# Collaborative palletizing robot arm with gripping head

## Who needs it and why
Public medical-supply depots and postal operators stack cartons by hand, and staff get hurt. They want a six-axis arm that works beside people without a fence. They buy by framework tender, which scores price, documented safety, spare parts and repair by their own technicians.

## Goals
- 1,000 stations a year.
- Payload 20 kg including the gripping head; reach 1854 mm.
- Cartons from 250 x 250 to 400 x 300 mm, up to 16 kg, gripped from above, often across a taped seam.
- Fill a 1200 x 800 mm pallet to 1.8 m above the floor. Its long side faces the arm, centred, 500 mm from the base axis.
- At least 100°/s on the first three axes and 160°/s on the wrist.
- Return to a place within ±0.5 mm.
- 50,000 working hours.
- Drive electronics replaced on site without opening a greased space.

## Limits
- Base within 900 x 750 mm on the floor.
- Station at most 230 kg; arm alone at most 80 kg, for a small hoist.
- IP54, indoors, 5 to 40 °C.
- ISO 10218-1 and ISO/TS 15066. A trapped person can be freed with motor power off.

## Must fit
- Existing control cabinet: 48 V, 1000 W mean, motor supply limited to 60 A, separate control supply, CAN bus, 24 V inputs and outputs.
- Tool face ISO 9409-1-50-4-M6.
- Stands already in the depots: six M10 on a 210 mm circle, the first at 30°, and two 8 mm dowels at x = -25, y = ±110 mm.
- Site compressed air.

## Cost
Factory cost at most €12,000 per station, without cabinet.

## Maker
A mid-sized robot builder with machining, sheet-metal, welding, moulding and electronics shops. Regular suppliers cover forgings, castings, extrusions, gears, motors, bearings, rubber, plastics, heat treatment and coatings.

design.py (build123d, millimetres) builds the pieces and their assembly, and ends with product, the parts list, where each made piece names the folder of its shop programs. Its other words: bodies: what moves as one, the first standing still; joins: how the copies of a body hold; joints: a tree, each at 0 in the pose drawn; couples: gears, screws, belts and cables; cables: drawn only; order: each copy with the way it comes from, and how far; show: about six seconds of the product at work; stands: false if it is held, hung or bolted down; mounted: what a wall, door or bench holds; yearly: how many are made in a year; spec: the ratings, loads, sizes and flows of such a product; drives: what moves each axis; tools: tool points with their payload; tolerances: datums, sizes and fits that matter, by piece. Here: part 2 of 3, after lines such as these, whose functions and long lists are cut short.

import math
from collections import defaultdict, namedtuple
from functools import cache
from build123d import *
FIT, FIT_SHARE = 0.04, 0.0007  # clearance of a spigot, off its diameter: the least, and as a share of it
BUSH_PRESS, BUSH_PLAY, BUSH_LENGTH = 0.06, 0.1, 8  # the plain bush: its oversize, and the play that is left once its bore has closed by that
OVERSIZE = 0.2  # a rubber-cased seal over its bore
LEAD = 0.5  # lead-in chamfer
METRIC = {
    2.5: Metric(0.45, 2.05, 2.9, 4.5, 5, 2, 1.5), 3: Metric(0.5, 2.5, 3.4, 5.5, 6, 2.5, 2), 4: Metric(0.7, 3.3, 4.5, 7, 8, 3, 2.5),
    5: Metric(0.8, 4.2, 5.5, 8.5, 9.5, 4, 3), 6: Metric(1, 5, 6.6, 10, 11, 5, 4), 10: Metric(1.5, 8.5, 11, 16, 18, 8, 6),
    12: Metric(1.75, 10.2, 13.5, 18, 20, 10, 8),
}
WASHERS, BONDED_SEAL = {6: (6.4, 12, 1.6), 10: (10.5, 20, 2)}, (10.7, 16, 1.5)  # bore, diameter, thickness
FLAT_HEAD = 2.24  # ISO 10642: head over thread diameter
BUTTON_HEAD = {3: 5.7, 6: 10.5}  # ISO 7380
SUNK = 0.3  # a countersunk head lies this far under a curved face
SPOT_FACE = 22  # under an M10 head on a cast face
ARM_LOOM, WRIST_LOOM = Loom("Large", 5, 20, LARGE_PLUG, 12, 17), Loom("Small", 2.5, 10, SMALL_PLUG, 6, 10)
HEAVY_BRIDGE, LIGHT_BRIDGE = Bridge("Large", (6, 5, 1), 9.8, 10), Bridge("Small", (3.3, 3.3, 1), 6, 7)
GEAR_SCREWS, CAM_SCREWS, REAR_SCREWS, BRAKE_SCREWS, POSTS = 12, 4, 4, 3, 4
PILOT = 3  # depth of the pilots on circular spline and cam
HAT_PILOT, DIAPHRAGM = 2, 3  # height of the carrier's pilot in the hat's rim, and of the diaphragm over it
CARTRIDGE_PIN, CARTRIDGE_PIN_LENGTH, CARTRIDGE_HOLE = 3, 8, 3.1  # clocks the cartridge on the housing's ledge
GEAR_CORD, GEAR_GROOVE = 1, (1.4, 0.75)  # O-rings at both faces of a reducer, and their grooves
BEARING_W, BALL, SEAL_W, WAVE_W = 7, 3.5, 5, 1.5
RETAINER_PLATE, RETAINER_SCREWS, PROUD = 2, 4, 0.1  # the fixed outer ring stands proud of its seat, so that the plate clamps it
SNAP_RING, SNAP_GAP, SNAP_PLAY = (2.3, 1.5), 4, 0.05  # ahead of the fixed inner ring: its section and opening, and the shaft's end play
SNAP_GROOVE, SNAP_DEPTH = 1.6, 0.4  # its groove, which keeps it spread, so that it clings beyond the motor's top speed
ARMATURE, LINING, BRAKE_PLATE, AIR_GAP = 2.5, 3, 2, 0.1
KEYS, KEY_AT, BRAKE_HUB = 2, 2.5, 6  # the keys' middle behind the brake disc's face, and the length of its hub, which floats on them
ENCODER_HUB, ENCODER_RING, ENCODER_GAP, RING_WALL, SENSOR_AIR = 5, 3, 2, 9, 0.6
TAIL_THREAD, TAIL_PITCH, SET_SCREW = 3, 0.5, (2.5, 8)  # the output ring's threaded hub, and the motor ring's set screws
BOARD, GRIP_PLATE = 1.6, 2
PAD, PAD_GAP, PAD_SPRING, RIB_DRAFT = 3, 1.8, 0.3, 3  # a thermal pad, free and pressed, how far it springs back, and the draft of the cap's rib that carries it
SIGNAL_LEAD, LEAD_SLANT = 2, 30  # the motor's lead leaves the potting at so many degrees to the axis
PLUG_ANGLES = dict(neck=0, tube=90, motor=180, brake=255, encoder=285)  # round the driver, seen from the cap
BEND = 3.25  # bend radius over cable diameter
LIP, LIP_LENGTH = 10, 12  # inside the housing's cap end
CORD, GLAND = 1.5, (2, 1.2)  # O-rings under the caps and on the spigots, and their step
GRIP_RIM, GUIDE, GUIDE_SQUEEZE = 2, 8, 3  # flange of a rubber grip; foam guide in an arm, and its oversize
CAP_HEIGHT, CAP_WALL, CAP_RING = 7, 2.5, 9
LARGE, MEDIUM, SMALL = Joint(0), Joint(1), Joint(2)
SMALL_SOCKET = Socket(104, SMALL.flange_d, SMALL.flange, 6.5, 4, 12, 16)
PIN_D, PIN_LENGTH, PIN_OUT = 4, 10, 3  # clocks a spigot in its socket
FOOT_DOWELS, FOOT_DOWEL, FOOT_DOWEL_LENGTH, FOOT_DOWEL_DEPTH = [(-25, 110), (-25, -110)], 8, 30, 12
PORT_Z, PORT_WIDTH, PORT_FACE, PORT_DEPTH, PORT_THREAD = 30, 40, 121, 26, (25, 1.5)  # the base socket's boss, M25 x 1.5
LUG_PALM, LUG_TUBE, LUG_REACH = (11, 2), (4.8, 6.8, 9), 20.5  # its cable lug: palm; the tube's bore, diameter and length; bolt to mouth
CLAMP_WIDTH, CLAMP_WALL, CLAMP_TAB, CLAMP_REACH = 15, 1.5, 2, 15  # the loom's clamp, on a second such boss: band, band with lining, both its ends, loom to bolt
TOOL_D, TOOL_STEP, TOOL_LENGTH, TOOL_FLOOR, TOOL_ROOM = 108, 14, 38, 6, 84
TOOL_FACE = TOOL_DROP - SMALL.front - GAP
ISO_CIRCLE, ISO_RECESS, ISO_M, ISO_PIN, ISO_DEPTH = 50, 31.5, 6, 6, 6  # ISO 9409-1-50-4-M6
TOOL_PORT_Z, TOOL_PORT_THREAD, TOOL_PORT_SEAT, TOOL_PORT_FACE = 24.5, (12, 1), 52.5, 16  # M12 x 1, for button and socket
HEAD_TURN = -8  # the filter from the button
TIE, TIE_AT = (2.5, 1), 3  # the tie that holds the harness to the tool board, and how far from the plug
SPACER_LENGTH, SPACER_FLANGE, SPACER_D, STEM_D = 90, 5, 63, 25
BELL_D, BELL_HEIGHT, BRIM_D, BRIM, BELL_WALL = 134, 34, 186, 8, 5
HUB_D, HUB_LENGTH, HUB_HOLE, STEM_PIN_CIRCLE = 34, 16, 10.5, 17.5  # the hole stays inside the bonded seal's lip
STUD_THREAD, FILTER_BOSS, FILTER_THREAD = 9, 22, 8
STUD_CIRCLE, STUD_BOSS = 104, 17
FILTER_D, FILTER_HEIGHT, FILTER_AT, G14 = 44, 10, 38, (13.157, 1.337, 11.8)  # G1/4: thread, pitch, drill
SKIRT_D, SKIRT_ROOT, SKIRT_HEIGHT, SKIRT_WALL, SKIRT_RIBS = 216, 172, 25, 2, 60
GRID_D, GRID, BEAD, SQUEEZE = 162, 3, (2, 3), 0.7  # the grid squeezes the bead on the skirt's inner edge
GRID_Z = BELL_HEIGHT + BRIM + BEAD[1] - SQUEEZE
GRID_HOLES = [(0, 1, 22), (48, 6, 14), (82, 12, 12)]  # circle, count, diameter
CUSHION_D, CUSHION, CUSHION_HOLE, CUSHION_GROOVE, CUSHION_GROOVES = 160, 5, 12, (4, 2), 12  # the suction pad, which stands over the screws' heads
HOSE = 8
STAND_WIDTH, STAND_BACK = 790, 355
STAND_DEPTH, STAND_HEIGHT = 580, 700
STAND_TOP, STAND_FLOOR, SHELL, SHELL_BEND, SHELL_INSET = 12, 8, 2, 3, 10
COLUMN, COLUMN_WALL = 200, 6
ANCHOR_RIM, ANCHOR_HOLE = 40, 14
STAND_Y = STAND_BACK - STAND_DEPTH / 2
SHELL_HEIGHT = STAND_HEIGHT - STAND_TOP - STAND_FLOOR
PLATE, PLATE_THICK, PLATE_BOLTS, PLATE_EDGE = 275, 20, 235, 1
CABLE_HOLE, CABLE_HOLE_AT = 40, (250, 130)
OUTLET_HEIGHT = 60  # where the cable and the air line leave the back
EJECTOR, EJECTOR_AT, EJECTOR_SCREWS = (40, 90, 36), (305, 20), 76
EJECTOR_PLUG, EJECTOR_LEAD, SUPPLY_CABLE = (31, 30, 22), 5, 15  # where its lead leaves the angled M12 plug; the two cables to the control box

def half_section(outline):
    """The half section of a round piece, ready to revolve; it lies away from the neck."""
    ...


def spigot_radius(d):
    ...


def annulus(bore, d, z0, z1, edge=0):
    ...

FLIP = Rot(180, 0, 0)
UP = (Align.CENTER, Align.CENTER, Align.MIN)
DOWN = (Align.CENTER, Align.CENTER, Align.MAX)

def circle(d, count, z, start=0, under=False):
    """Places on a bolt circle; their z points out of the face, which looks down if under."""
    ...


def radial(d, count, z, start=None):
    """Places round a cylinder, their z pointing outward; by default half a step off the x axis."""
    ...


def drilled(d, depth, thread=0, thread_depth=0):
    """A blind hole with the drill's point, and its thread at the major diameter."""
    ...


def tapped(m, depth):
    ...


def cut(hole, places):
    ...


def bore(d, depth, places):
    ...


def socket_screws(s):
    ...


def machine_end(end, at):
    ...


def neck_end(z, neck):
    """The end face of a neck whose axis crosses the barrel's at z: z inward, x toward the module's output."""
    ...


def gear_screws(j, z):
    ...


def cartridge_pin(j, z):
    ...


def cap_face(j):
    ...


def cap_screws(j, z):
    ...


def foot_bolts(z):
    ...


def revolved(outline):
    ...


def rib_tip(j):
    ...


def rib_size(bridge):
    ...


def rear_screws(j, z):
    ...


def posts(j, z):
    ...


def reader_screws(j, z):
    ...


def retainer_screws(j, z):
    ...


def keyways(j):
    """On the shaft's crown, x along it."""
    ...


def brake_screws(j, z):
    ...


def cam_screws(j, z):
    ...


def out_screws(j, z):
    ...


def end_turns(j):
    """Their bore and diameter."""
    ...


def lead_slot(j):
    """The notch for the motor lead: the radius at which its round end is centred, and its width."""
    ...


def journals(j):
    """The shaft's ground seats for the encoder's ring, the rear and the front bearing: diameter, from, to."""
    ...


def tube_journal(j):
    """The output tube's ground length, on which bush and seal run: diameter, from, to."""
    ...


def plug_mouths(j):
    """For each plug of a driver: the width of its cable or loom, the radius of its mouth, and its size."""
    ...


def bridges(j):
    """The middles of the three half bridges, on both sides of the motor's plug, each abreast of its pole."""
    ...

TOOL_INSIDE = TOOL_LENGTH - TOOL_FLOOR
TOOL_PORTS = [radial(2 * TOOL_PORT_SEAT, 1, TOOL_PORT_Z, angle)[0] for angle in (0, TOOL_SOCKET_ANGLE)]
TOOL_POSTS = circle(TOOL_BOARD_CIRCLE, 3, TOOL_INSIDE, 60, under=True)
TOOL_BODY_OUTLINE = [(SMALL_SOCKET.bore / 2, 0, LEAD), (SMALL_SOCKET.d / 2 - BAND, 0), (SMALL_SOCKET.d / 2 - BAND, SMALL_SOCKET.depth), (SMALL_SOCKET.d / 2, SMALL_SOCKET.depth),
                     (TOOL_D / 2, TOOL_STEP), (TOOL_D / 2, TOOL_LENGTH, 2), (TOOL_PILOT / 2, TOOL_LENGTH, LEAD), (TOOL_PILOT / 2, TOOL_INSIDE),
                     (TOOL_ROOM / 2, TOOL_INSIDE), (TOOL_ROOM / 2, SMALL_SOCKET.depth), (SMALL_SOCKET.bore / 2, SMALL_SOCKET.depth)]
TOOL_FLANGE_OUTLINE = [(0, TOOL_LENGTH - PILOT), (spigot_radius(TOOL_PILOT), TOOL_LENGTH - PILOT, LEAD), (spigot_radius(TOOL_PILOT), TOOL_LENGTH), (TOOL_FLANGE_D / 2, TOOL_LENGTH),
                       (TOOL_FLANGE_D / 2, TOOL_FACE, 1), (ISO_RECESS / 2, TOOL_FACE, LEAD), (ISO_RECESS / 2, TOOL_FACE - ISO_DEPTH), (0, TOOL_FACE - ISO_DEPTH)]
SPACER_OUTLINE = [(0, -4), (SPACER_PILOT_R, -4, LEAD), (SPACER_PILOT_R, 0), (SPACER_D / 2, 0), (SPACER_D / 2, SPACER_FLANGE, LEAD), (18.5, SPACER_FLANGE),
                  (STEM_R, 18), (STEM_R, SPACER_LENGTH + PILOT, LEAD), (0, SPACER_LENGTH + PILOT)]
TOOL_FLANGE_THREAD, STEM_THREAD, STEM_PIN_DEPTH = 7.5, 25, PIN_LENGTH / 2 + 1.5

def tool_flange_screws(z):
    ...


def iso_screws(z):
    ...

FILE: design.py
def studs(z, under=False):
    return circle(STUD_CIRCLE, 4, z, 45, under)


def stem_pin(z, under=False):
    return circle(STEM_PIN_CIRCLE, 1, z, 180, under)[0]


def make_tool_body():
    with BuildPart() as part:
        revolve(half_section(TOOL_BODY_OUTLINE), Axis.Z)
        machine_end(SMALL_SOCKET, Pos())
        bore(METRIC[4].clear, TOOL_FLOOR, tool_flange_screws(TOOL_INSIDE))
        bore(3, TOOL_FLOOR, TOOL_POSTS)
        bore(TOOL_PORT_FACE, 3, [port * Pos(0, 0, 3) for port in TOOL_PORTS])  # spot faces
        bore(TOOL_PORT_THREAD[0], 13, TOOL_PORTS)
    return part.part


def make_tool_flange():
    with BuildPart() as part:
        revolve(half_section(TOOL_FLANGE_OUTLINE), Axis.Z)
        cut(tapped(4, TOOL_FLANGE_THREAD), tool_flange_screws(TOOL_LENGTH))
        bore(ISO_M, TOOL_FACE - TOOL_LENGTH, iso_screws(TOOL_FACE))
        cut(drilled(ISO_PIN, ISO_DEPTH + 1), circle(ISO_CIRCLE, 1, TOOL_FACE))
    return part.part


def make_spacer():
    with BuildPart() as part:
        revolve(half_section(SPACER_OUTLINE), Axis.Z)
        bore(METRIC[ISO_M].clear, SPACER_FLANGE, iso_screws(SPACER_FLANGE))
        bore(ISO_PIN, SPACER_FLANGE, circle(ISO_CIRCLE, 1, SPACER_FLANGE))
        cut(tapped(10, STEM_THREAD), [Pos(0, 0, SPACER_LENGTH + PILOT)])
        cut(drilled(PIN_D, STEM_PIN_DEPTH), [Rot(0, 0, HEAD_TURN) * stem_pin(SPACER_LENGTH + PILOT)])
    return part.part


@cache
def bell_casting(stock=0):
    """The bell with its hub and bosses; stock lies on the faces for skirt and grid."""
    r, inner, under, top = BELL_D / 2, BELL_D / 2 - BELL_WALL, BELL_HEIGHT + BRIM + stock, GRID_Z + stock
    with BuildPart() as part:
        with BuildSketch(Plane.XY.offset(BELL_WALL - 1)):
            with PolarLocations(STUD_CIRCLE / 2 + 10, 4, 45):
                SlotCenterToCenter(20, STUD_BOSS)
        extrude(amount=top - BELL_WALL + 1, taper=2)
        Cylinder(r - 3.5, 2 * top + 2, mode=Mode.INTERSECT)
        with Locations((FILTER_AT, 0, 1)):
            Cone(FILTER_BOSS / 2 + 0.5, FILTER_BOSS / 2, FILTER_THREAD - 1, align=UP)
        with BuildSketch(Plane.XZ) as half:
            Polygon((0, 0), (r - 1.5, 0), (r, BELL_HEIGHT), (BRIM_D / 2 - 0.3, BELL_HEIGHT), (BRIM_D / 2, under), (r + 1 + stock, under), (r + 1 + 0.9 * stock, top), (inner, top),
                    (inner - 1.5, BELL_WALL), (HUB_D / 2 + 0.5, BELL_WALL), (HUB_D / 2, HUB_LENGTH + 1), (0, HUB_LENGTH + 1), align=None)
            fillet(half.vertices().filter_by(lambda v: v.X > 1 and v.Y == 0), 5)
            fillet(half.vertices().filter_by(lambda v: v.Y == BELL_HEIGHT or v.Y == BELL_WALL and v.X < inner), 3)
        revolve(axis=Axis.Z)
    return part.part


def make_vacuum_bell():
    with BuildPart() as part:
        add(bell_casting())
        bore(STEM_D, PILOT, [FLIP])
        cut(drilled(PIN_D, STEM_PIN_DEPTH), [stem_pin(PILOT, under=True)])
        bore(HUB_HOLE, HUB_LENGTH + 1, [FLIP])
        bore(SPOT_FACE, 1, [Pos(0, 0, HUB_LENGTH + 1)])
        bore(METRIC[6].clear, GRID_Z - STUD_THREAD, studs(GRID_Z))
        bore(6, STUD_THREAD, studs(0, under=True))
        bore(G14[0], FILTER_THREAD, [Pos(FILTER_AT, 0) * FLIP])
    return part.part


def make_suction_grid():
    with BuildPart() as part:
        with BuildSketch():
            Circle(GRID_D / 2)
            for d, count, hole in GRID_HOLES:
                with Locations(*circle(d, count, 0)):
                    Circle(hole / 2, mode=Mode.SUBTRACT)
        extrude(amount=GRID)
        bore(METRIC[6].clear, GRID, studs(GRID))
    return part.part


def make_suction_pad():
    """The carton bears on it; its grooves lead the vacuum out to the skirt."""
    with BuildPart() as part:
        with BuildSketch():
            Circle(CUSHION_D / 2)
            for d, count, hole in GRID_HOLES:
                with Locations(*circle(d, count, 0)):
                    Circle(hole / 2, mode=Mode.SUBTRACT)
        extrude(amount=CUSHION)
        bore(CUSHION_HOLE, CUSHION, studs(CUSHION))
        with Locations(*circle(GRID_HOLES[0][2] - 2, CUSHION_GROOVES, CUSHION)):
            Box(CUSHION_D / 2, *CUSHION_GROOVE, align=(Align.MIN, Align.CENTER, Align.MAX), mode=Mode.SUBTRACT)
    return part.part


SKIRT_BORE = BELL_D + 3
SKIRT_OUTLINE = [(SKIRT_BORE / 2, 0), (SKIRT_ROOT / 2, 0), (SKIRT_D / 2, SKIRT_HEIGHT), (SKIRT_D / 2 - 2, SKIRT_HEIGHT), (SKIRT_ROOT / 2 - 1.5, SKIRT_WALL),
                 (SKIRT_BORE / 2 + BEAD[0] + 0.2, SKIRT_WALL), (SKIRT_BORE / 2 + BEAD[0], BEAD[1]), (SKIRT_BORE / 2, BEAD[1])]


def make_skirt():
    root, lip = SKIRT_ROOT / 2, SKIRT_D / 2
    with BuildPart() as rib:
        with BuildSketch(Plane.XZ):
            Polygon((root + 1.5, 3), (root + 4, 3), (lip + 1, SKIRT_HEIGHT - 3), (lip + 1, SKIRT_HEIGHT), (lip - 1, SKIRT_HEIGHT), align=None)
        extrude(amount=1.5, both=True)
    with BuildPart() as part:
        revolve(half_section(SKIRT_OUTLINE), Axis.Z)
        with Locations(*circle(0, SKIRT_RIBS, 0, 180 / SKIRT_RIBS)):
            add(rib.part)
    return part.part


# ================================================================ pedestal
def square(width, depth):
    return [(x * width / 2, y * depth / 2) for x, y in ((1, 1), (-1, 1), (-1, -1), (1, -1))]


PLATE_HOLES = square(PLATE_BOLTS, PLATE_BOLTS)
ANCHORS = [(x, y + STAND_Y) for x, y in square(STAND_WIDTH - 2 * ANCHOR_RIM, STAND_DEPTH + ANCHOR_RIM - 10)]
EJECTOR_HOLES = [(EJECTOR_AT[0], EJECTOR_AT[1] + side * EJECTOR_SCREWS / 2) for side in (-1, 1)]
CORNER = 10


def make_pedestal_floor():
    with BuildPart() as part:
        with BuildSketch():
            with Locations((0, STAND_Y)):
                RectangleRounded(STAND_WIDTH, STAND_DEPTH + 2 * ANCHOR_RIM, CORNER)
            with Locations(*ANCHORS, (0, 0)):  # the middle one vents the column
                Circle(ANCHOR_HOLE / 2, mode=Mode.SUBTRACT)
        extrude(amount=STAND_FLOOR)
    return part.part


def make_pedestal_top():
    with BuildPart() as part:
        with BuildSketch():
            with Locations((0, STAND_Y)):
                RectangleRounded(STAND_WIDTH, STAND_DEPTH, CORNER)
            for d, places in ((12, PLATE_HOLES), (4, EJECTOR_HOLES), (CABLE_HOLE, [CABLE_HOLE_AT])):
                with Locations(*places):
                    Circle(d / 2, mode=Mode.SUBTRACT)
        extrude(amount=STAND_TOP)
    return part.part


def make_pedestal_column():
    with BuildPart() as part:
        with BuildSketch():
            RectangleRounded(COLUMN, COLUMN, 2 * COLUMN_WALL)
            RectangleRounded(COLUMN - 2 * COLUMN_WALL, COLUMN - 2 * COLUMN_WALL, COLUMN_WALL, mode=Mode.SUBTRACT)
        extrude(amount=SHELL_HEIGHT)
    return part.part


SHELL_WIDTH, SHELL_LEG = STAND_WIDTH - 2 * SHELL_INSET, STAND_DEPTH / 2 - SHELL_INSET
OUTLET = (CABLE_HOLE_AT[0], OUTLET_HEIGHT - STAND_FLOOR - SHELL_HEIGHT / 2)


def make_pedestal_shell():
    """Half of the casing: a channel, its web on z = 0."""
    with BuildPart() as part:
        with BuildSketch(Plane.XZ):
            with Locations((0, SHELL_LEG)):
                RectangleRounded(SHELL_WIDTH, 2 * SHELL_LEG, SHELL_BEND + SHELL)
                RectangleRounded(SHELL_WIDTH - 2 * SHELL, 2 * (SHELL_LEG - SHELL), SHELL_BEND, mode=Mode.SUBTRACT)
                Rectangle(SHELL_WIDTH, SHELL_LEG, align=(Align.CENTER, Align.MIN), mode=Mode.SUBTRACT)
        extrude(amount=SHELL_HEIGHT / 2, both=True)
    return part.part


def make_pedestal_back():
    with BuildPart() as part:
        add(make_pedestal_shell())
        bore(CABLE_HOLE, SHELL, [Pos(*OUTLET, SHELL)])
    return part.part


def make_mounting_plate():
    with BuildPart() as part:
        with BuildSketch():
            RectangleRounded(PLATE, PLATE, CORNER)
        extrude(amount=-PLATE_THICK)
        chamfer(part.edges().group_by(Axis.Z)[-1], PLATE_EDGE)
        with Locations(*PLATE_HOLES):
            CounterBoreHole(METRIC[12].clear / 2, METRIC[12].counterbore / 2, 12)
        bore(10, PLATE_THICK, foot_bolts(0))
        bore(FOOT_DOWEL, PLATE_THICK, FOOT_DOWELS)
    return part.part


# ================================================================ bought: reducer, motor, brake, encoders
def rollers(j):
    """Radius, height and half diagonal of the crossed rollers' square."""
    return j.spline_d / 2 + 0.5, (j.hat + j.ring_top) / 2, j.roller / math.sqrt(2)


def ring_groove(bore, z0):
    return annulus(bore, bore + 2 * GEAR_GROOVE[0], z0, z0 + GEAR_GROOVE[1])


def make_flexspline(j):
    r, rim, teeth, outer = j.pitch_d / 2, j.hat_bore / 2, j.ring_top + 2, spigot_radius(j.gear_d)
    with BuildPart() as part:  # round, and like the circular spline without its teeth
        revolve(half_section([(r - 0.8, DIAPHRAGM, 0.8), (rim, DIAPHRAGM), (rim, 0, 0.4), (outer, 0, LEAD), (outer, j.hat), (rim, j.hat), (rim, DIAPHRAGM + 0.6),
                         (r - 0.3, DIAPHRAGM + 0.6, 0.5), (r - 0.3, teeth), (r + 0.1, teeth), (r + 0.1, j.spline_top - 1), (r - 0.8, j.spline_top - 1)]), Axis.Z)
        revolve(half_section(ring_groove(j.hat_ring, 0)), Axis.Z, mode=Mode.SUBTRACT)
        bore(METRIC[j.gear_m].clear, j.hat, gear_screws(j, j.hat))
    return part.part


def make_output_bearing_outer(j):
    (r, z, half), outer = rollers(j), spigot_radius(j.gear_d)
    with BuildPart() as part:  # its rollers as one ring
        revolve(half_section([(r + 0.5, j.hat), (outer, j.hat), (outer, j.ring_top), (r + 0.5, j.ring_top), (r + 0.5, z + half + 0.5), (r - half, z), (r + 0.5, z - half - 0.5)]), Axis.Z)
        bore(METRIC[j.gear_m].clear, j.ring_top, gear_screws(j, j.ring_top))
    return part.part


def out_thread(j):
    return j.out_screw - (j.face - j.gear_m - 0.5 - j.ring_top - 1) + 2


def make_output_bearing_inner(j):
    r, z, half = rollers(j)
    with BuildPart() as part:
        revolve(half_section([(j.pitch_d / 2 + 1, j.hat), (r - 0.5, j.hat), (r - 0.5, z - half + 0.4), (r - half - 0.1, z), (r - 0.5, z + half - 0.4),
                         (r - 0.5, j.ring_top + 1), (j.pitch_d / 2 + 1, j.ring_top + 1)]), Axis.Z)
        bore(j.gear_m, out_thread(j), out_screws(j, j.ring_top + 1))
    return part.part


def make_circular_spline(j):
    with BuildPart() as part:
        revolve(half_section(annulus(j.pitch_d + 0.5, j.spline_d - FIT, j.ring_top + 1, j.spline_top, LEAD)), Axis.Z)
        revolve(half_section(ring_groove(j.spline_ring, j.spline_top - GEAR_GROOVE[1])), Axis.Z, mode=Mode.SUBTRACT)
        bore(METRIC[j.gear_m].clear, j.spline_top, out_screws(j, j.spline_top))
    return part.part


def make_wave_generator(j):
    r, shaft, way = j.pitch_d / 2 - 0.95, j.front_bearing[0] / 2, j.shaft_bore / 2
    top, web, ball = j.cam_top, j.cam_seat + j.cam_web, j.gear / 7
    seal, floor = j.tube_seal[0] / 2, top - j.tube_seal[1]
    with BuildPart() as part:  # the oval cam with its flexible bearing, as one round piece
        revolve(half_section([(way, j.cam_seat), (shaft, j.cam_seat), (shaft, j.cam_seat - PILOT, 0.3), (shaft + 3, j.cam_seat - PILOT), (shaft + 3, j.ring_top + 3),
                         (r, j.ring_top + 3), (r, top), (r - 1, top), (r - 1, top - 1), (r - 1 - ball, top - 1), (r - 1 - ball, top),
                         (seal, top, LEAD), (seal, floor), (seal - 1, floor), (seal - 1, web), (way, web)]), Axis.Z)
        bore(METRIC[j.cam_m].clear, j.cam_web, cam_screws(j, web))
    return part.part


def make_stator(j):
    with BuildPart() as part:
        revolve(half_section(annulus(j.stator_bore, j.stator_d - 0.05, j.stack_end, j.stack_top, 0.4)), Axis.Z)
        with Locations(*circle(j.stator_bore, j.slots, j.stack_end)):
            Box(2.4, 1.2, j.stack, align=UP, mode=Mode.SUBTRACT)  # slot mouths
    return part.part


def make_windings(j):
    with BuildPart() as part:  # the end turns only
        for z in (j.stack_end - j.winding, j.stack_top):
            revolve(half_section(annulus(*end_turns(j), z, z + j.winding, 1.2)), Axis.Z)
    return part.part


def make_rotor(j):
    d = j.stator_bore - 1.2
    with BuildPart() as part:
        revolve(half_section(annulus(j.rotor_bore, d, j.stack_end, j.stack_top, 0.4)), Axis.Z)
        with Locations(*circle(d, j.poles, j.stack_end)):
            Box(3, 0.8, j.stack, align=UP, mode=Mode.SUBTRACT)  # between the magnets
    return part.part


def brake_springs(j):
    return circle(j.brake_circle, 6, j.rear - j.magnet, 30, under=True)


def brake_bore(j):
    """The magnet body passes over the keys."""
    return j.rear_bearing[0] + 2 * j.key.hub + 0.4


def coil_outline(j):
    return annulus(brake_bore(j) + 6, j.brake_d - 15, j.rear - j.magnet, j.rear - 3)


def make_brake_coil(j):
    return revolved(coil_outline(j))


def make_brake_body(j):
    with BuildPart() as part:
        revolve(half_section(annulus(brake_bore(j), j.brake_d, j.rear - j.magnet, j.rear, 0.3)), Axis.Z)
        revolve(half_section(coil_outline(j)), Axis.Z, mode=Mode.SUBTRACT)
        bore(4.4, j.magnet - 2, brake_springs(j))
        bore(METRIC[j.brake_m].clear, j.magnet, brake_screws(j, j.rear - j.magnet))
    return part.part


def make_brake_armature(j):
    with BuildPart() as part:  # pulled in; its six springs as plain pins
        revolve(half_section(annulus(brake_bore(j) + 4, j.brake_d, j.disc + AIR_GAP, j.rear - j.magnet)), Axis.Z)
        with Locations(*brake_screws(j, j.disc)):
            Box(9, 9, 10, mode=Mode.SUBTRACT)
        with Locations(*brake_springs(j)):
            Cylinder(2, j.magnet - 2, align=DOWN)
    return part.part


def make_brake_plate(j):
    with BuildPart() as part:
        revolve(half_section(annulus(j.brake_d - 24, j.brake_d, j.brake_end, j.brake_end + BRAKE_PLATE)), Axis.Z)
        with Locations(*brake_screws(j, j.brake_end)):
            Cylinder(3.6, j.rear - j.magnet - j.brake_end, align=DOWN)  # guide lugs
        bore(METRIC[j.brake_m].clear, 10, brake_screws(j, j.brake_end))
    return part.part


def make_brake_disc(j):
    r, shaft = j.brake_d / 2 - 8.5, j.rear_bearing[0] + FIT
    with BuildPart() as part:
        with BuildSketch(Plane.XY.offset(j.disc)):
            Circle(r)
            Circle(0.82 * r, mode=Mode.SUBTRACT)  # friction ring
            with PolarLocations(r / 2, 6):
                Rectangle(0.8 * r, r / 5)  # blades
        extrude(amount=-LINING)
        with Locations((0, 0, j.disc)):
            Cylinder(shaft / 2 + j.key.size + 0.5, BRAKE_HUB, align=DOWN)
            Cylinder(shaft / 2, BRAKE_HUB, align=DOWN, mode=Mode.SUBTRACT)
            Cone(shaft / 2, shaft / 2 + 0.3, 0.3, align=DOWN, mode=Mode.SUBTRACT)  # lead-in
            Box(j.rear_bearing[0] + 2 * j.key.hub, j.key.size + FIT, BRAKE_HUB, align=DOWN, mode=Mode.SUBTRACT)  # both keyways
    return part.part


def ring_screws(j, out):
    """The set screws of the motor encoder's ring, so far out from the shaft."""
    return radial(journals(j)[0][0] + 2 * out, BRAKE_SCREWS, j.shaft_end + (ENCODER_HUB - 1) / 2)[:2]


def make_motor_encoder_ring(j):
    r, hub = j.rear_bearing[0] / 2 - 1, j.shaft_end + ENCODER_HUB - 1
    with BuildPart() as part:
        revolve(half_section([(r + 5.5, j.rings), (r + RING_WALL, j.rings), (r + RING_WALL, hub), (r, hub, 0.4), (r, j.shaft_end), (r + 5.5, j.shaft_end)]), Axis.Z)
        bore(SET_SCREW[0], RING_WALL + 2, ring_screws(j, RING_WALL + 1))
    return part.part


def make_output_encoder_ring(j):
    """Its plain bore centres it, and its threaded hub, with flats for a socket, draws its lip against the tube's end."""
    way, hub, r, end, top = j.tail / 2, j.tube_d / 2 + 2, j.rear_bearing[0] / 2 + 3.5, j.rings - TAIL_THREAD, j.rings + ENCODER_RING
    with BuildPart() as part:
        revolve(half_section([(j.tube_bore / 2, end, 0.3), (hub, end), (hub, j.rings), (r, j.rings), (r, top, 0.2), (way, top, 0.2),
                              (way, j.tube_end), (j.tube_bore / 2, j.tube_end, 0.3)]), Axis.Z)
        with Locations(*circle(2 * hub - 2, 6, end)):
            Box(3, j.tube_d, TAIL_THREAD, align=(Align.MIN, Align.CENTER, Align.MIN), mode=Mode.SUBTRACT)
    return part.part


def make_encoder_reader(j):
    r = j.rear_bearing[0] / 2
    with BuildPart() as part:
        with BuildSketch(Plane.XY.offset(j.reader)):
            Circle(r + 10)
            for angle in (45, 90, 135):
                SlotCenterToCenter(j.rear_circle, 8, rotation=angle)
            Circle(j.tube_d / 2 + 2.8, mode=Mode.SUBTRACT)
        extrude(amount=-BOARD)
        bore(3.2, BOARD, posts(j, j.reader - BOARD) + reader_screws(j, j.reader - BOARD))
        with Locations((r + 6.5, 0, j.reader), (-r - 1, 0, j.reader)):
            Box(4, 5, ENCODER_GAP - SENSOR_AIR, align=UP)  # a sensor over each ring
    return part.part


def make_plug(size):
    """A keyed plug in its side-entry board socket; the cable leaves its mouth, on x = 0, toward +x."""
    length, width, height = size
    with BuildPart() as part:
        with Locations((-length / 4, 0, 0)):
            Box(3 * length / 4, width, height, align=(Align.MAX, Align.CENTER, Align.MIN))  # socket
        chamfer(part.edges().filter_by(Axis.X).group_by(Axis.Z)[-1].sort_by(Axis.Y)[-1], 1.5)  # key
        with Locations((0, 0, height / 2)):
            Box(length / 2, width - 2, height - 2, align=(Align.MAX, Align.CENTER, Align.CENTER))  # the plug, which passes the output tube
        with Locations((-length / 2, 0, height)):
            Box(length / 3, width / 4, 1.6)  # latch
    return part.part


def make_transistor(bridge):
    with BuildPart() as part:
        Box(*bridge.size, align=UP)
    return part.part


def make_thermal_pad(bridge):
    """A flat slab of putty, as it springs back once the cap is off again: it keeps the prints of its two transistors."""
    with BuildPart() as part:
        Box(*rib_size(bridge), PAD, align=DOWN)
        with Locations(*[(side * bridge.apart / 2, 0, -PAD_GAP - PAD_SPRING) for side in (-1, 1)]):
            Box(*bridge.size, align=DOWN, mode=Mode.SUBTRACT)
    return part.part


# ================================================================ bought: standard parts
def make_bearing_outer(size):
    pitch = sum(size) / 4
    with BuildPart() as part:  # its balls as one ring
        revolve(half_section([(pitch + 1, 0), (size[1] / 2, 0, 0.4), (size[1] / 2, BEARING_W, 0.4), (pitch + 1, BEARING_W)]), Axis.Z)
        with Locations((0, 0, BEARING_W / 2)):
            Torus(pitch, BALL / 2)
    return part.part


def make_bearing_inner(size):
    pitch = sum(size) / 4
    with BuildPart() as part:
        revolve(half_section([(size[0] / 2, 0, 0.4), (pitch - 1, 0), (pitch - 1, BEARING_W), (size[0] / 2, BEARING_W, 0.4)]), Axis.Z)
        with Locations((0, 0, BEARING_W / 2)):
            Torus(pitch, BALL / 2 + 0.05, mode=Mode.SUBTRACT)
    return part.part


def make_wave_washer(j):
    return revolved(annulus(j.rear_bearing[1] - 4, j.rear_bearing[1] - 1, -WAVE_W, 0))  # its waves as the ring that they fill when pressed


def make_snap_ring(j):
    with BuildPart() as part:  # narrow and without lugs, so that it bears on the inner ring only
        revolve(half_section(annulus(j.groove_d, j.groove_d + 2 * SNAP_RING[0], 0, SNAP_RING[1])), Axis.Z)
        Box(j.groove_d, SNAP_GAP, SNAP_RING[1], align=(Align.MIN, Align.CENTER, Align.MIN), mode=Mode.SUBTRACT)
    return part.part


def make_key(key):
    with BuildPart() as part:
        with BuildSketch():
            SlotOverall(key.length, key.size)
        extrude(amount=key.size)
    return part.part


def make_washer(m):
    bore, d, thick = WASHERS[m]
    return revolved(annulus(bore, d, 0, thick))


def make_bonded_seal():
    return revolved(annulus(*BONDED_SEAL[:2], 0, BONDED_SEAL[2]))  # its rubber lip as part of the ring


def make_o_ring(bore, cord=CORD):
    with BuildPart() as part:
        Torus((bore + cord) / 2, cord / 2)
    return part.part


def make_tube_seal(j):
    return lip_seal(j.tube_d, j.tube_seal[0] + OVERSIZE, j.tube_seal[1])


def make_shaft_seal(j):
    return lip_seal(j.front_bearing[0], j.seal_d + OVERSIZE, SEAL_W)


def make_output_seal(j):
    return lip_seal(j.spline_d, j.output_seal_d + OVERSIZE, j.output_seal)


def lip_seal(shaft, d, width):
    r = shaft / 2
    return revolved([(r - 0.1, 0.3), (r + 1, 0.3), (r + 1.8, width - 1.2), (d / 2 - 1.5, width - 1.2), (d / 2 - 1.5, 0), (d / 2, 0, 0.4), (d / 2, width), (r + 0.6, width), (r - 0.1, 1)])


def make_bush(j):
    """As sold, before the press closes its bore; its flange is shut in by the output encoder's ring."""
    r, way = (j.shaft_bore + BUSH_PRESS) / 2, (tube_journal(j)[0] + BUSH_PLAY + BUSH_PRESS) / 2
    return revolved([(way, -0.5), (r + 1.2, -0.5), (r + 1.2, 0), (r, 0), (r, BUSH_LENGTH, 0.3), (way, BUSH_LENGTH, 0.3)])


def grip_bore(loom):
    """No wider than the loom across its flats, so that each core beds into the rubber."""
    return 2 * loom.core


def make_cable_grip(loom):
    r, way = loom.hole / 2, grip_bore(loom) / 2
    return revolved([(way, -GRIP_RIM, 0.5), (r + GRIP_RIM, -GRIP_RIM, 0.5), (r + GRIP_RIM, 0), (r + 0.1, 0), (r + 0.1, GRIP_PLATE), (r + 0.6, GRIP_PLATE),
                     (r - 0.3, GRIP_PLATE + 2), (way, GRIP_PLATE + 2, 0.5)])


def make_cable_tie():
    (width, thick), across, height = TIE, 2 * WRIST_LOOM.core, BOARD + WRIST_LOOM.plug[2] / 2 + WRIST_LOOM.core
    with BuildPart() as part:  # closed round the loom and the board, without its head
        with BuildSketch(Plane.YZ):
            with Locations((0, height / 2)):
                RectangleRounded(across + 2 * thick, height + 2 * thick, thick)
                Rectangle(across, height, mode=Mode.SUBTRACT)
        extrude(amount=width / 2, both=True)
    return part.part


def key_socket(across, z, depth):
    with BuildSketch(Plane.XY.offset(z - depth)) as hexagon:
        RegularPolygon(across / 2, 6, major_radius=False)
    return hexagon.sketch


def make_cap_screw(m, length):
    size = METRIC[m]
    with BuildPart() as part:
        revolve(half_section([(0, -length), (m / 2, -length), (m / 2, 0), (size.head / 2, 0), (size.head / 2, m, m / 10), (0, m)]), Axis.Z)
        extrude(key_socket(size.key, m, 0.55 * m), m, mode=Mode.SUBTRACT)
    return part.part


def make_flat_screw(m, length):
    head = FLAT_HEAD * m / 2
    with BuildPart() as part:
        revolve(half_section([(0, -length), (m / 2, -length), (m / 2, m / 2 - head), (head, 0), (0, 0)]), Axis.Z)
        extrude(key_socket(METRIC[m].flat_key, 0, 0.44 * m), m, mode=Mode.SUBTRACT)
    return part.part


def make_button_screw(m, length):
    head, height = BUTTON_HEAD[m] / 2, 0.55 * m
    with BuildPart() as part:
        with BuildSketch(Plane.XZ):
            with BuildLine():
                Polyline((0.4 * m, height), (0, height), (0, -length), (m / 2, -length), (m / 2, 0), (head, 0), (head, 0.5))
                RadiusArc((head, 0.5), (0.4 * m, height), -m)
            make_face()
        revolve(axis=Axis.Z)
        extrude(key_socket(METRIC[m].flat_key, height, 0.35 * m), m, mode=Mode.SUBTRACT)
    return part.part


def make_set_screw(m, length):
    with BuildPart() as part:
        revolve(half_section([(0, -length), (m / 2, -length, 0.3), (m / 2, 0), (0, 0)]), Axis.Z)
        extrude(key_socket(1.3, 0, 2), m, mode=Mode.SUBTRACT)
    return part.part


def make_nut():
    with BuildPart() as part:
        extrude(key_socket(10, 0, 0), 5.2)
        revolve(half_section([(3, 0), (5, 0), (5.8, 0.6), (5.8, 4.6), (5, 5.2), (3, 5.2)]), Axis.Z, mode=Mode.INTERSECT)
    return part.part

def make_dowel(d, length):
    return revolved([(0, 0), (d / 2, 0, d / 10), (d / 2, length, d / 10), (0, length)])


STUD, UNDERCUT = 8, 0.75


def standoff_stud(length):
    return min(length, STUD)


def standoff_thread(length):
    return min(length - 1.5, STUD)


def make_standoff(length):
    with BuildPart() as part:
        Cylinder(3.245, length, align=UP)
        chamfer(part.edges().filter_by(GeomType.CIRCLE), 0.44)
        with BuildSketch():
            RegularPolygon(2.75, 6, major_radius=False, rotation=30)
        extrude(amount=length, mode=Mode.INTERSECT)
        bore(3, standoff_thread(length), [Pos(0, 0, length)])
        revolve(half_section([(0, 0), (1.175, 0), (1.175, -UNDERCUT), (1.5, -UNDERCUT), (1.5, -standoff_stud(length), 0.3), (0, -standoff_stud(length))]), Axis.Z)
    return part.part


BASE_SOCKET_LENGTH, FITTING_HEIGHT, PANEL_PART = 58, 20, 14


def make_base_socket():
    r = PORT_THREAD[0] / 2
    with BuildPart() as part:  # socket and plug as one piece
        revolve(half_section([(0, -PANEL_PART), (r, -PANEL_PART), (r, 0), (14.5, 0), (14.5, 10), (18, 10, 1), (18, 28, 1), (15, 28), (15, 48), (10, BASE_SOCKET_LENGTH), (0, BASE_SOCKET_LENGTH)]), Axis.Z)
        extrude(key_socket(32, 0, 0), 6)
    return part.part


def make_earth_lug():
    (width, thick), (inner, outer, length) = LUG_PALM, LUG_TUBE
    with BuildPart() as part:  # the palm runs straight into the tube
        with BuildSketch():
            Circle(width / 2)
            Rectangle(LUG_REACH - length, outer, align=(Align.MIN, Align.CENTER))
            Circle(WASHERS[6][0] / 2, mode=Mode.SUBTRACT)
        extrude(amount=thick)
        mouth = Pos(LUG_REACH, 0, outer / 2) * Rot(0, 90, 0)
        with Locations(mouth):
            Cylinder(outer / 2, length, align=DOWN)
        bore(inner, length - 1, [mouth])
    return part.part


def make_loom_clamp():
    core, half = ARM_LOOM.core, ARM_LOOM.core + CLAMP_WALL
    with BuildPart() as part:  # band and lining as one piece, drawn shut round the four cores
        with BuildSketch(Plane.XZ):
            with Locations((CLAMP_REACH, 0)):
                Rectangle(CLAMP_REACH + CLAMP_WIDTH / 2, CLAMP_TAB, align=(Align.MAX, Align.MIN))
            with Locations((CLAMP_REACH, half)):
                RectangleRounded(2 * half, 2 * half, core / 2 + CLAMP_WALL)
                RectangleRounded(2 * core, 2 * core, core / 2, mode=Mode.SUBTRACT)
        extrude(amount=CLAMP_WIDTH / 2, both=True)
        bore(WASHERS[6][0], CLAMP_TAB, [Pos(0, 0, CLAMP_TAB)])
    return part.part


def make_button():
    r = TOOL_PORT_THREAD[0] / 2
    return revolved([(0, -PANEL_PART), (r, -PANEL_PART), (r, 0), (7, 0), (7, 2, 0.5), (5, 2), (5, 3, 0.5), (0, 3)])  # case and key as one piece


def make_tool_socket():
    r = TOOL_PORT_THREAD[0] / 2
    return revolved([(0, -PANEL_PART), (r, -PANEL_PART), (r, 0), (7.5, 0), (7.5, 3, 0.4), (5.9, 3), (5.9, 9, 0.5), (4.2, 9), (4.2, 4), (0, 4)])


def make_filter():
    r = G14[0] / 2
    return revolved([(4, -FILTER_THREAD), (r, -FILTER_THREAD), (r, 0), (FILTER_D / 2, 0), (FILTER_D / 2, FILTER_HEIGHT, 2), (r, FILTER_HEIGHT), (r, 1.5), (4, 1.5)])


def make_hose_fitting():
    with BuildPart() as part:
        revolve(half_section([(0, -6), (G14[0] / 2, -6), (G14[0] / 2, 0), (7, 0), (7, 17), (5.5, 17), (5.5, 18), (7, 18), (7, FITTING_HEIGHT), (0, FITTING_HEIGHT)]), Axis.Z)
        extrude(key_socket(17, 0, 0), 9)
        with Locations((0, 0, FITTING_HEIGHT)):
            CounterBoreHole(3, HOSE / 2, 15)
    return part.part


def make_ejector():
    (width, length, height), (x, y, z) = EJECTOR, EJECTOR_PLUG
    with BuildPart() as part:
        Box(width, length, 6, align=UP)
        Box(width, length - 28, height, align=UP)
        fillet(part.edges().filter_by(Axis.Z), 2)
        with Locations((0, -16, height), (0, 16, height)):  # vacuum and air ports
            Cylinder(7, 8, align=UP)
            Cylinder(HOSE / 2, 16, mode=Mode.SUBTRACT)
        with Locations(Pos(width / 2, 0, z) * Rot(0, 90, 0)):  # its M12 socket with the angled plug on it
            Cylinder(7.5, x + 7 - width / 2, align=UP)
        with Locations(Pos(x, 0, z) * Rot(-90, 0, 0)):
            Cone(6, 4, y, align=UP)
        bore(METRIC[4].clear, 6, [(0, side * EJECTOR_SCREWS / 2, 6) for side in (-1, 1)])
    return part.part


def make_grommet():
    r = CABLE_HOLE / 2
    return revolved([(r - 3, -STAND_TOP), (r + 0.1, -STAND_TOP, 0.8), (r + 0.1, 0), (r + 4, 0), (r + 4, 3, 1), (r - 3, 3, 1)])


def make_outlet_grommet():
    r, barb = CABLE_HOLE / 2, 0.7
    return revolved([(r - 1.5, -SHELL - 4), (r - 0.5, -SHELL - 4), (r + barb, -SHELL), (r, -SHELL), (r, 0), (r + 3, 0), (r + 3, 2, 0.8), (r - 1.5, 2, 0.8)])


CLIP_EYE = 8  # the hose's middle over the tube


def make_hose_clip(arm):
    with BuildPart() as part:
        with BuildSketch():
            Circle(arm.d / 2 + 1.5)
            Rectangle(arm.d, 20, align=(Align.MIN, Align.CENTER), mode=Mode.INTERSECT)
            with Locations((arm.d / 2 + CLIP_EYE - 1, 0)):
                RectangleRounded(HOSE + 6, HOSE + 4, 3)
            with Locations((arm.d / 2 + CLIP_EYE, 0)):
                Circle(HOSE / 2 + 0.3, mode=Mode.SUBTRACT)
            Circle(arm.d / 2, mode=Mode.SUBTRACT)
        extrude(amount=6, both=True)
    return part.part


# ================================================================ where everything stands
PLACES, PIECES, BODIES = defaultdict(list), {}, defaultdict(list, base=[])
JOINS, JOINTS, COUPLES, DRIVES, CABLES, ORDER = [], [], [], [], [], []
WHITE, DARK = "#f1efe9 paint", "#26272b paint"
WHITE_RUBBER, RED_RUBBER = "#f1efe9 plastic", "#d8432a plastic"
A356, A6061, A7075, S235 = "aluminium A356", "aluminium 6061-T6", "aluminium 7075-T6", "mild steel S235"  # the castings are heat treated to T6 before machining
A380, CRMO = "aluminium A380", "alloy steel 42CrMo4"


def point(at):
    return [round(v, 4) for v in at.position]


def way(at, sign=1):
    return [round(sign * v, 7) for v in at.z_axis.direction]


def made(name, material, finish, folder=None, **more):
    PIECES[name] = dict(folder=(folder or name).lower().replace(" ", "_"), material=material, finish=finish, **more)
    return name


def bought(name, sold_as, **more):
    PIECES[name] = dict(bought=sold_as, **more)
    return name


def threads(m, depth, places, male=False, pitch=None):
    return [{"male": male, "d": m, "pitch": pitch or METRIC[m].pitch, "from": point(at), "to": point(at * Pos(0, 0, -depth))} for at in places]


def stand(piece, at, body):
    """One more copy of a piece; gives the copy's name."""
    PLACES[piece].append(at)
    BODIES[body].append(f"{piece}-{len(PLACES[piece])}")
    return BODIES[body][-1]


def put(steps, copies, direction, travel):
    steps.append({"put": copies, "from": direction, "travel": travel})


def put_group(steps, name, inner, direction, travel):
    steps.append({"group": name, "steps": inner})
    put(steps, ["@" + name], direction, travel)


def fasten(steps, kind, m, length, places, body):
    """Screws at those places, each driven along its own axis."""
    standard = dict(Cap="ISO4762", Flat="ISO10642", Button="ISO7380", Set="ISO4026")[kind]
    piece, together = bought(f"{kind} screw M{m}x{length}", f"{standard} M{m}x{length}"), defaultdict(list)
    for at in places:
        together[tuple(way(at))].append(stand(piece, at, body))
    for direction, copies in together.items():
        put(steps, copies, list(direction), length + 2)


def standoffs(steps, length, places, body):
    piece = bought(f"Standoff {length}", f"male-female hexagon standoff M3 x {length} + {standoff_stud(length)}, 5.5 across flats, brass", material="brass", finish="brass", grams=round(0.223 * length, 2),
                   threads=threads(3, standoff_stud(length) - UNDERCUT, [Pos(0, 0, -UNDERCUT)], male=True) + threads(3, standoff_thread(length), [Pos(0, 0, length)]))
    put(steps, [stand(piece, at, body) for at in places], way(places[0]), 60)


def dowel(steps, name, d, length, at, owner, body):
    pin = stand(bought(name, f"ISO2338 {d}x{length}"), at, body)
    JOINS.append([pin, owner, "press"])  # m6 in H7, driven in with retaining compound
    put(steps, [pin], way(at), length + 2)


def o_ring(steps, bore, face, body, cord=CORD, depth=GLAND[1]):
    """An O-ring in the step or groove of that face."""
    put(steps, [stand(bought(f"O-ring {bore}", f"ORING {bore}x{cord}"), face * Pos(0, 0, -depth / 2), body)], way(face), 10)


def dress_spigot(steps, s, at, spigot, body):
    """The clocking pin and the O-ring of a spigot."""
    dowel(steps, "Clocking pin", PIN_D, PIN_LENGTH, at * radial(s.bore, 1, s.row, 0)[0] * Pos(0, 0, PIN_OUT - PIN_LENGTH), spigot, body)
    o_ring(steps, s.bore - 2 * GLAND[0], at * Pos(0, 0, s.depth), body)


def close_socket(s, at, owner, band, body, steps=ORDER):
    """The radial screws of a socket, and the band that is stretched over them."""
    fasten(steps, "Flat", s.m, s.screw, [at * p * Pos(0, 0, -SUNK) for p in socket_screws(s)], body)
    copy = stand(band, at, body)
    JOINS.append([copy, owner, "press"])  # held in its groove by its own stretch
    steps.append({"put": [copy], "in_place": "opened"})  # a closed ring, parked on the link beforehand and rolled over the screws


def ball_bearing(size, at, body, rotor):
    name, sold_as = f"Bearing {size[0]}", f"thin section ball bearing {size[0]} x {size[1]} x {BEARING_W}, shielded, clearance C4"  # the press fits take up part of it
    return [stand(bought(f"{name} {ring} ring", sold_as, material="bearing steel", finish="ground steel", grams=round(share * size[0])), at, on)
            for ring, share, on in (("outer", 0.6, body), ("inner", 0.3, rotor))]


def route(bend, legs):
    """A way along corners (body, place), rounded at each to that radius, or to one given after the place: its points, each with its corner and heading."""
    spots = [leg[1].position for leg in legs]
    runs = [(b - a).normalized() for a, b in zip(spots, spots[1:])]
    through = [(legs[0], spots[0], runs[0])]
    for leg, corner, before, after in zip(legs[1:], spots[1:], runs, runs[1:]):
        radius, half = leg[2] if len(leg) > 2 else bend, math.radians(before.get_angle(after)) / 2
        middle = corner + (after - before).normalized() * radius * (1 / math.cos(half) - 1) if half > 0.01 else corner
        for spot, run in ((corner - before * radius * math.tan(half), before), (middle, (before + after).normalized()), (corner + after * radius * math.tan(half), after)):
            if (spot - through[-1][1]).length > 0.5 and (spot - spots[-1]).length > 0.5:
                through.append((leg, spot, run))
    return through + [(legs[-1], spots[-1], runs[-1])]


def lay(d, finish, through):
    CABLES.append({"d": d, "finish": finish, "through": [[leg[0], [round(v, 3) for v in spot], [round(v, 5) for v in run]] for leg, spot, run in through]})


def cable(d, finish, *legs):
    lay(d, finish, route(BEND * d, legs))


CORES = ("red plastic", "black plastic", "#7fae3a plastic", "grey plastic")  # motor rail, return, earth, and the control rail with the CAN pair
PHASES = ("orange plastic", "brown plastic", "blue plastic", "white plastic")  # U, V, W, and the thermistor's pair


def harness(loom, *legs, cores=CORES):
    """Four cores, two by two, square to the y of each corner's place."""
    middle = route(loom.bend, legs)
    for k, finish in enumerate(cores):
        through, offset = [], None
        for leg, spot, run in middle:
            side = leg[1].y_axis.direction
            corners = [side * a + run.cross(side) * b for a, b in square(loom.core, loom.core)]
            offset = corners[k] if offset is None else max(corners, key=offset.dot)
            through.append((leg, spot + offset, run))
        lay(loom.core, finish, through)


class Module:
    """One joint, built up in its housing. at: the module's frame; socket: the end face of the link on its output."""

    def __init__(self, name, j, s, neck, shell, at, socket, body, out, travel, carried=False):
        vars(self).update(name=name, j=j, at=at, body=body, out=out, neck_end=at * neck_end(j.neck, neck), neck=neck)
        self.rotor, self.turned, self.ahead, self.behind = name + " rotor", socket * Pos(0, 0, -j.socket), way(at), way(at, -1)
        self.board = at * Pos(0, 0, j.board) * FLIP
        self.shell = stand(made(shell, A356, WHITE), at, body)
        self.steps = [{"put": [self.shell]}]
        put_group(self.steps, name + " motor", self.motor(), self.ahead, 170)
        self.reducer(s)
        self.encoders()
        self.leads()
        on, moves = (out, body) if carried else (body, out)
        JOINTS.append(dict(name=name, type="hinge", on=on, moves=moves, at=point(at), axis=self.behind if carried else self.ahead, range=travel))
        JOINTS.append(dict(name=self.rotor, type="hinge", on=body, moves=self.rotor, at=point(at), axis=JOINTS[-1]["axis"]))
        COUPLES.append(dict(follows=self.rotor, drive=name, ratio=-j.ratio if carried else j.ratio, between=[self.cam, self.flexspline if carried else self.spline], unit=True))
        DRIVES.append(dict(joint=name, by=[self.stator, self.magnets], rated=j.rated, peak=j.peak, speed=j.speed, brake=True))

    def make(self, piece, material, finish, body=None, at=None, **more):
        return stand(made(f"{self.j.name} {piece}", material, finish, **more), at or (self.turned if body == self.out else self.at), body or self.body)

    def buy(self, piece, sold_as, material, finish, grams, body=None, at=None, **more):
        piece = bought(f"{self.j.name} {piece}", sold_as, material=material, finish=finish, grams=round(grams, 1), **more)
        return stand(piece, at or (self.turned if body == self.out else self.at), body or self.body)

    def level(self, z):
        return self.at * Pos(0, 0, z)

    def ring(self, piece, hub, grams, body, tapped):
        sold_as = f"magnetic {piece}, absolute, {hub}, for a {self.j.tube_d} mm hollow joint"
        return self.buy(piece, sold_as, "steel with a magnetic track", "blackened steel", grams, body, threads=tapped)

    def motor(self):
        """The cartridge: carrier, motor, shaft in two bearings, rear flange, brake and the motor encoder's ring."""
        j, at = self.j, self.at
        motor = f"frameless torque motor {j.stator_d} x {j.stack}, bore {j.rotor_bore}, {j.motor_nm} N m, wound for {round(j.speed * j.ratio / 6)} rpm at 48 V, with a thermistor"
        brake = f"spring-applied brake {j.brake_nm} N m, 48 V, bore {j.rear_bearing[0]} with two {j.key.size} mm keyways, {j.brake_d} across"
        carrier = self.make("carrier", A356, "aluminium")
        self.stator = self.buy("stator", motor, "laminated silicon steel", "steel", 0.51 * j.motor_grams)
        windings = self.buy("windings", motor, "copper, potted", "copper", 0.17 * j.motor_grams)
        self.magnets = self.buy("rotor", motor, "steel ring with neodymium magnets", "nickel", 0.32 * j.motor_grams, self.rotor)
        self.shaft = self.make("shaft", CRMO, "bright steel", self.rotor)
        bush = self.buy("bush", f"flanged high-speed polymer plain bush {j.tube_d} x {j.shaft_bore} x {BUSH_LENGTH}, 5 m/s", "PPS bearing compound", "black plastic", j.tube_d / 12, self.rotor, self.level(j.shaft_end))
        seal = self.buy("shaft seal", f"rotary shaft seal {j.front_bearing[0]} x {j.seal_d} x {SEAL_W}, nbr", "rubber NBR", "black rubber", j.front_bearing[0] / 8, at=self.level(j.hub) * FLIP)
        front = ball_bearing(j.front_bearing, self.level(j.bearing), self.body, self.rotor)
        retainer = self.make("bearing retainer", S235, "zinc steel", at=self.level(j.bearing - RETAINER_PLATE))
        sold_as = f"shaft circlip, narrow snap ring SW {j.front_bearing[0]} x {SNAP_RING[1]}, groove {j.groove_d} x {SNAP_GROOVE}"
        snap_ring = self.buy("snap ring", sold_as, "spring steel", "blackened steel", j.groove_d / 11.5, self.rotor, self.level(j.bearing + BEARING_W))
        sold_as = f"parallel key DIN6885 A {j.key.size} x {j.key.size} x {j.key.length}, steel C45"
        keys = [self.buy("brake key", sold_as, "steel C45", "bright steel", j.key.size ** 2 * j.key.length / 138, self.rotor, at * p * Pos(0, 0, -j.key.shaft)) for p in keyways(j)]
        rear = ball_bearing(j.rear_bearing, self.level(j.rear_seat - BEARING_W), self.body, self.rotor)
        washer = self.buy("wave washer", f"bearing preload wave washer for a {j.rear_bearing[1]} bore", "spring steel", "blackened steel", j.rear_bearing[1] / 30, at=self.level(j.rear_seat - BEARING_W))
        flange = self.make("rear flange", A6061, "aluminium")
        parts = [self.buy("brake body", brake, "soft steel", "zinc steel", 0.58 * j.brake_grams), self.buy("brake coil", brake, "copper, potted", "copper", (0.12 if j is SMALL else 0.2) * j.brake_grams),
                 self.buy("brake armature", brake, "steel", "bright steel", 0.13 * j.brake_grams), self.buy("brake plate", brake, "steel", "zinc steel", 0.08 * j.brake_grams),
                 self.buy("brake disc", brake, "steel hub and blades in a friction ring", "#4a4038 plastic", 0.07 * j.brake_grams, self.rotor)]
        JOINS.extend([[self.stator, carrier, "glue"], [self.magnets, self.shaft, "glue"], [bush, self.shaft, "press"], [seal, carrier, "press"],
                      [front[0], carrier, "press"], [front[1], self.shaft, "press"], [rear[1], self.shaft, "press"]])  # the fixed outer ring with retaining compound
        JOINS.extend([[snap_ring, self.shaft, "snap"], *([key, self.shaft, "glue"] for key in keys)])
        steps, spindle = [{"put": [carrier]}], [{"put": [self.shaft]}]
        put(steps, front, self.behind, 80)
        put(steps, [retainer], self.behind, 80)
        fasten(steps, "Flat", j.retainer_m, j.retainer_screw, [at * p for p in retainer_screws(j, j.bearing - RETAINER_PLATE)], self.body)
        put(steps, [self.stator, windings], self.behind, 80)
        put(spindle, [self.magnets], self.behind, 110)
        put(spindle, [bush], self.behind, 15)
        put_group(steps, self.name + " spindle", spindle, self.behind, 130)
        put(steps, [snap_ring], self.ahead, 40)
        put(steps, [seal], self.ahead, 40)
        for copies in (rear, [washer], [flange]):
            put(steps, copies, self.behind, 60)
        fasten(steps, "Cap", j.rear_m, j.rear_screw, [at * p for p in rear_screws(j, j.rear)], self.body)
        for key, p in zip(keys, keyways(j)):
            put(steps, [key], way(at * p), 10)
        put(steps, parts, self.behind, 45)
        fasten(steps, "Cap", j.brake_m, j.brake_screw, [at * p for p in brake_screws(j, j.brake_end)], self.body)
        put(steps, [self.ring("motor encoder ring", "set-screw hub", 2 * j.tube_d, self.rotor, threads(SET_SCREW[0], RING_WALL, ring_screws(j, RING_WALL)))], self.behind, 20)
        fasten(steps, "Set", *SET_SCREW, [at * p for p in ring_screws(j, SET_SCREW[1])], self.rotor)
        dowel(steps, "Cartridge pin", CARTRIDGE_PIN, CARTRIDGE_PIN_LENGTH, at * cartridge_pin(j, j.seat - PIN_OUT + CARTRIDGE_PIN_LENGTH) * FLIP, carrier, self.body)
        return steps

    def reducer(self, s):
        """The strain wave gear with its crossed roller bearing, and the output. Three lip seals and two O-rings shut its grease in."""
        j, at, steps = self.j, self.at, self.steps
        gear = (f"strain wave reducer, high-torque hat unit {j.gear}, flange {j.gear_d}, {j.ratio} to 1, {j.gear_nm} N m at 2000 rpm, {j.gear_mean} mean, {j.peak} peak, "
                f"{j.momentary} momentary, with a crossed roller bearing, {j.roller} mm rollers, for {j.tilting} tilting")
        self.flexspline = self.buy("flexspline", gear, "alloy steel", "bright steel", 0.09 * j.gear_grams)
        self.spline = self.buy("circular spline", gear, "ductile iron", "grey steel", 0.15 * j.gear_grams, self.out)
        self.cam = self.buy("wave generator", gear, "bearing steel", "bright steel", 0.15 * j.gear_grams, self.rotor)
        outer = self.buy("output bearing outer ring", gear, "bearing steel", "ground steel", 0.37 * j.gear_grams)
        inner = self.buy("output bearing inner ring", gear, "bearing steel", "ground steel", 0.24 * j.gear_grams, self.out, threads=threads(j.gear_m, out_thread(j), out_screws(j, j.ring_top + 1)))
        o_ring(steps, j.hat_ring, self.level(GEAR_GROOVE[1]), self.body, GEAR_CORD, GEAR_GROOVE[1])
        put(steps, [self.flexspline, outer, inner, self.spline, self.cam], self.ahead, 70)
        fasten(steps, "Cap", j.gear_m, j.gear_screw, [at * p for p in gear_screws(j, j.ring_top)], self.body)
        fasten(steps, "Cap", j.cam_m, j.cam_screw, [at * p for p in cam_screws(j, j.cam_seat + j.cam_web)], self.rotor)
        seal = self.buy("output seal", f"output lip seal for a hat unit {j.gear}, {j.spline_d} x {j.output_seal_d} x {j.output_seal}, nbr", "rubber NBR", "black rubber", j.gear_grams / 120, at=self.level(j.rim - j.output_seal))
        inner_seal = self.buy("tube seal", f"rotary shaft seal {j.tube_d} x {j.tube_seal[0]} x {j.tube_seal[1]}, nbr", "rubber NBR", "black rubber", math.prod(j.tube_seal) / 25, self.rotor, self.level(j.cam_top) * FLIP)
        put(steps, [seal, inner_seal], self.ahead, 20)
        o_ring(steps, j.spline_ring, self.level(j.spline_top), self.out, GEAR_CORD, GEAR_GROOVE[1])
        flange = self.make("output flange", A7075, "aluminium", self.out)
        tube = self.make("output tube", CRMO, "bright steel", self.out, threads=threads(j.tail, TAIL_THREAD + 0.5, [Pos(0, 0, j.tube_end) * FLIP], True, TAIL_PITCH))
        JOINS.extend([[seal, self.shell, "press"], [inner_seal, self.cam, "press"], [tube, flange, "glue"]])
        output = [{"put": [flange]}]
        put(output, [tube], self.ahead, 210)
        dress_spigot(output, s, self.turned * Pos(0, 0, j.socket), flange, self.out)
        put_group(steps, self.name + " output", output, self.ahead, 210)  # a thin sleeve covers the tail's thread while it passes the seal
        fasten(steps, "Cap", j.gear_m, j.out_screw, [self.turned * p for p in out_screws(j, j.face - j.gear_m - 0.5)], self.out)

    def encoders(self):
        """The output encoder's ring, and the reader of both rings on standoffs behind the brake. Two screws of its own hold it from now on."""
        j, at, steps = self.j, self.at, self.steps
        put(steps, [self.ring("output encoder ring", f"hub M{j.tail} x {TAIL_PITCH}", j.tube_d, self.out, threads(j.tail, TAIL_THREAD - 0.5, [Pos(0, 0, j.tube_end) * FLIP], pitch=TAIL_PITCH))], self.behind, 90)
        standoffs(steps, j.post, [at * p for p in posts(j, j.rear) + reader_screws(j, j.rear)], self.body)
        reader = f"reader board of a dual magnetic absolute encoder, 17 bit motor and 19 bit output, an SSI port each, bore {j.tail}"
        put(steps, [self.buy("encoder reader", reader, "FR4", "#1d4f91 plastic", j.board_d / 7)], self.behind, 90)
        fasten(steps, "Button", 3, 6, [at * p for p in reader_screws(j, j.reader - BOARD)], self.body)

    def electronics(self):
        """Once both looms are threaded: the plate that grips them, and the driver."""
        j, at = self.j, self.at
        plate = self.make("grip plate", "aluminium 5052-H32", "aluminium", at=self.level(j.plate))
        put(ORDER, [plate], self.behind, 60)
        for x, loom in ((0, j.through), (j.inlet, j.harness)):
            grip = bought(f"{loom.name} cable grip", f"split rubber cable grommet for a {loom.hole} mm hole in {GRIP_PLATE} mm sheet, bore {grip_bore(loom):g}", material="rubber EPDM", finish="black rubber", grams=round(loom.hole ** 2 / 250, 1))
            grip = stand(grip, at * Pos(x, 0, j.plate), self.body)
            JOINS.append([grip, plate, "snap"])
            put(ORDER, [grip], self.behind, 15)  # closed round its loom
        standoffs(ORDER, j.spacer, [at * p for p in posts(j, j.plate)], self.body)
        driver = self.make("driver", "FR4", "green", at=self.board)
        board = [{"put": [driver]}]
        put(board, [transistor(j.bridge, self.board * Pos(x + side * j.bridge.apart / 2, y, BOARD), driver, self.body) for x, y in bridges(j) for side in (-1, 1)], self.behind, 15)
        put(board, [plug(size, self.mouth(key) * Pos(0, 0, -size[2] / 2), driver, self.body) for key, (_, _, size) in plug_mouths(j).items()], self.behind, 15)
        put_group(ORDER, self.name + " driver", board, self.behind, 80)
        fasten(ORDER, "Cap", 3, 6, [at * p for p in posts(j, j.board - BOARD)], self.body)

    def close(self, finish):
        """Once the harness is plugged in: O-ring, the cap with its thermal pads, and the soft ring over its screws."""
        j, at = self.j, self.at * cap_face(self.j)
        o_ring(ORDER, j.barrel - 2 * LIP, at, self.body)
        lid = self.make("cap", A380, WHITE, at=at)
        sold_as = "self-adhesive insulating thermal pad, soft putty, {:g} x {:g} x {:g}, 12 W/mK".format(*rib_size(j.bridge), PAD)
        pad = bought(f"{j.bridge.name} thermal pad", sold_as, material="silicone", finish="grey rubber", grams=round(math.prod(rib_size(j.bridge)) / 240, 2))
        pads, padded = [stand(pad, at * Pos(x, y, rib_tip(j)), self.body) for x, y in bridges(j)], [{"put": [lid]}]
        JOINS.extend([pad, lid, "glue"] for pad in pads)
        put(padded, pads, self.ahead, 10)
        put_group(ORDER, self.name + " cap", padded, self.behind, 25)
        fasten(ORDER, "Flat", 3, 8, [at * p for p in cap_screws(j, CAP_WALL)], self.body)
        ring = stand(made(f"{j.name} cap ring" + " red" * (finish == RED_RUBBER), "silicone", finish, f"{j.name} cap ring"), at, self.body)
        JOINS.append([ring, lid, "press"])  # stretched onto the crown
        put(ORDER, [ring], self.behind, 10)

    def mouth(self, key):
        """Where a cable leaves that plug of the driver, x along the cable."""
        _, radius, size = plug_mouths(self.j)[key]
        return self.board * Rot(0, 0, PLUG_ANGLES[key]) * Pos(radius, 0, BOARD + size[2] / 2) * Rot(0, 0, 180 * (key == "tube"))

    def beside(self, key, r, z):
        return self.body, self.at * Rot(0, 0, -PLUG_ANGLES[key]) * Pos(r, 0, z)

    def to_plug(self, key, r):
        """The last two corners of a cable that runs along the axis at that radius and turns into its plug."""
        return [(self.body, self.mouth(key) * Pos(abs(r - plug_mouths(self.j)[key][1]), 0, 0)), (self.body, self.mouth(key))]

    def leads(self):
        j, rim = self.j, self.j.board_d / 2
        start, winding = lead_slot(j)[0], j.stack_end - j.winding
        corner = winding - (rim - start) / math.tan(math.radians(LEAD_SLANT))
        harness(j.lead, self.beside("motor", start, winding), self.beside("motor", rim, corner), *self.to_plug("motor", rim), cores=PHASES)
        cable(SIGNAL_LEAD, "red rubber", self.beside("brake", j.brake_d / 2, j.rear - j.magnet / 2), self.beside("brake", rim, j.rear - j.magnet / 2), *self.to_plug("brake", rim))
        edge, z = j.rear_bearing[0] / 2 + 10, j.reader - BOARD / 2
        cable(SIGNAL_LEAD, "grey rubber", self.beside("encoder", edge, z), self.beside("encoder", rim, z), *self.to_plug("encoder", rim))

    def from_neck(self):
        """Corners of the harness from the neck's end, past the motor and through its grip, to the driver."""
        j = self.j
        return [(self.body, self.neck_end), self.beside("neck", (j.carrier_d + j.barrel) / 4 - j.wall / 2, j.neck), self.beside("neck", j.inlet, j.reader + 6), *self.to_plug("neck", j.inlet)]

    def from_output(self):
        """Corners of the harness from the output flange, through the tube in which it lies loose and through its grip, to the driver."""
        return [(self.out, self.turned * Pos(0, 0, self.j.spline_top - 10)), self.beside("tube", 0, self.j.reader + 6), *self.to_plug("tube", 0)]


def transistor(bridge, at, board, body):
    sold_as = "power MOSFET BSC023N08NS5SC, 80 V, 2.3 milliohms, cooled on both sides" if bridge is HEAVY_BRIDGE else "power MOSFET CSD19537Q3, 100 V, 12 milliohms"
    copy = stand(bought(f"{bridge.name} transistor", sold_as, material="epoxy and copper", finish="black plastic", grams=round(math.prod(bridge.size) / 300, 2)), at, body)
    JOINS.append([copy, board, "solder"])
    return copy
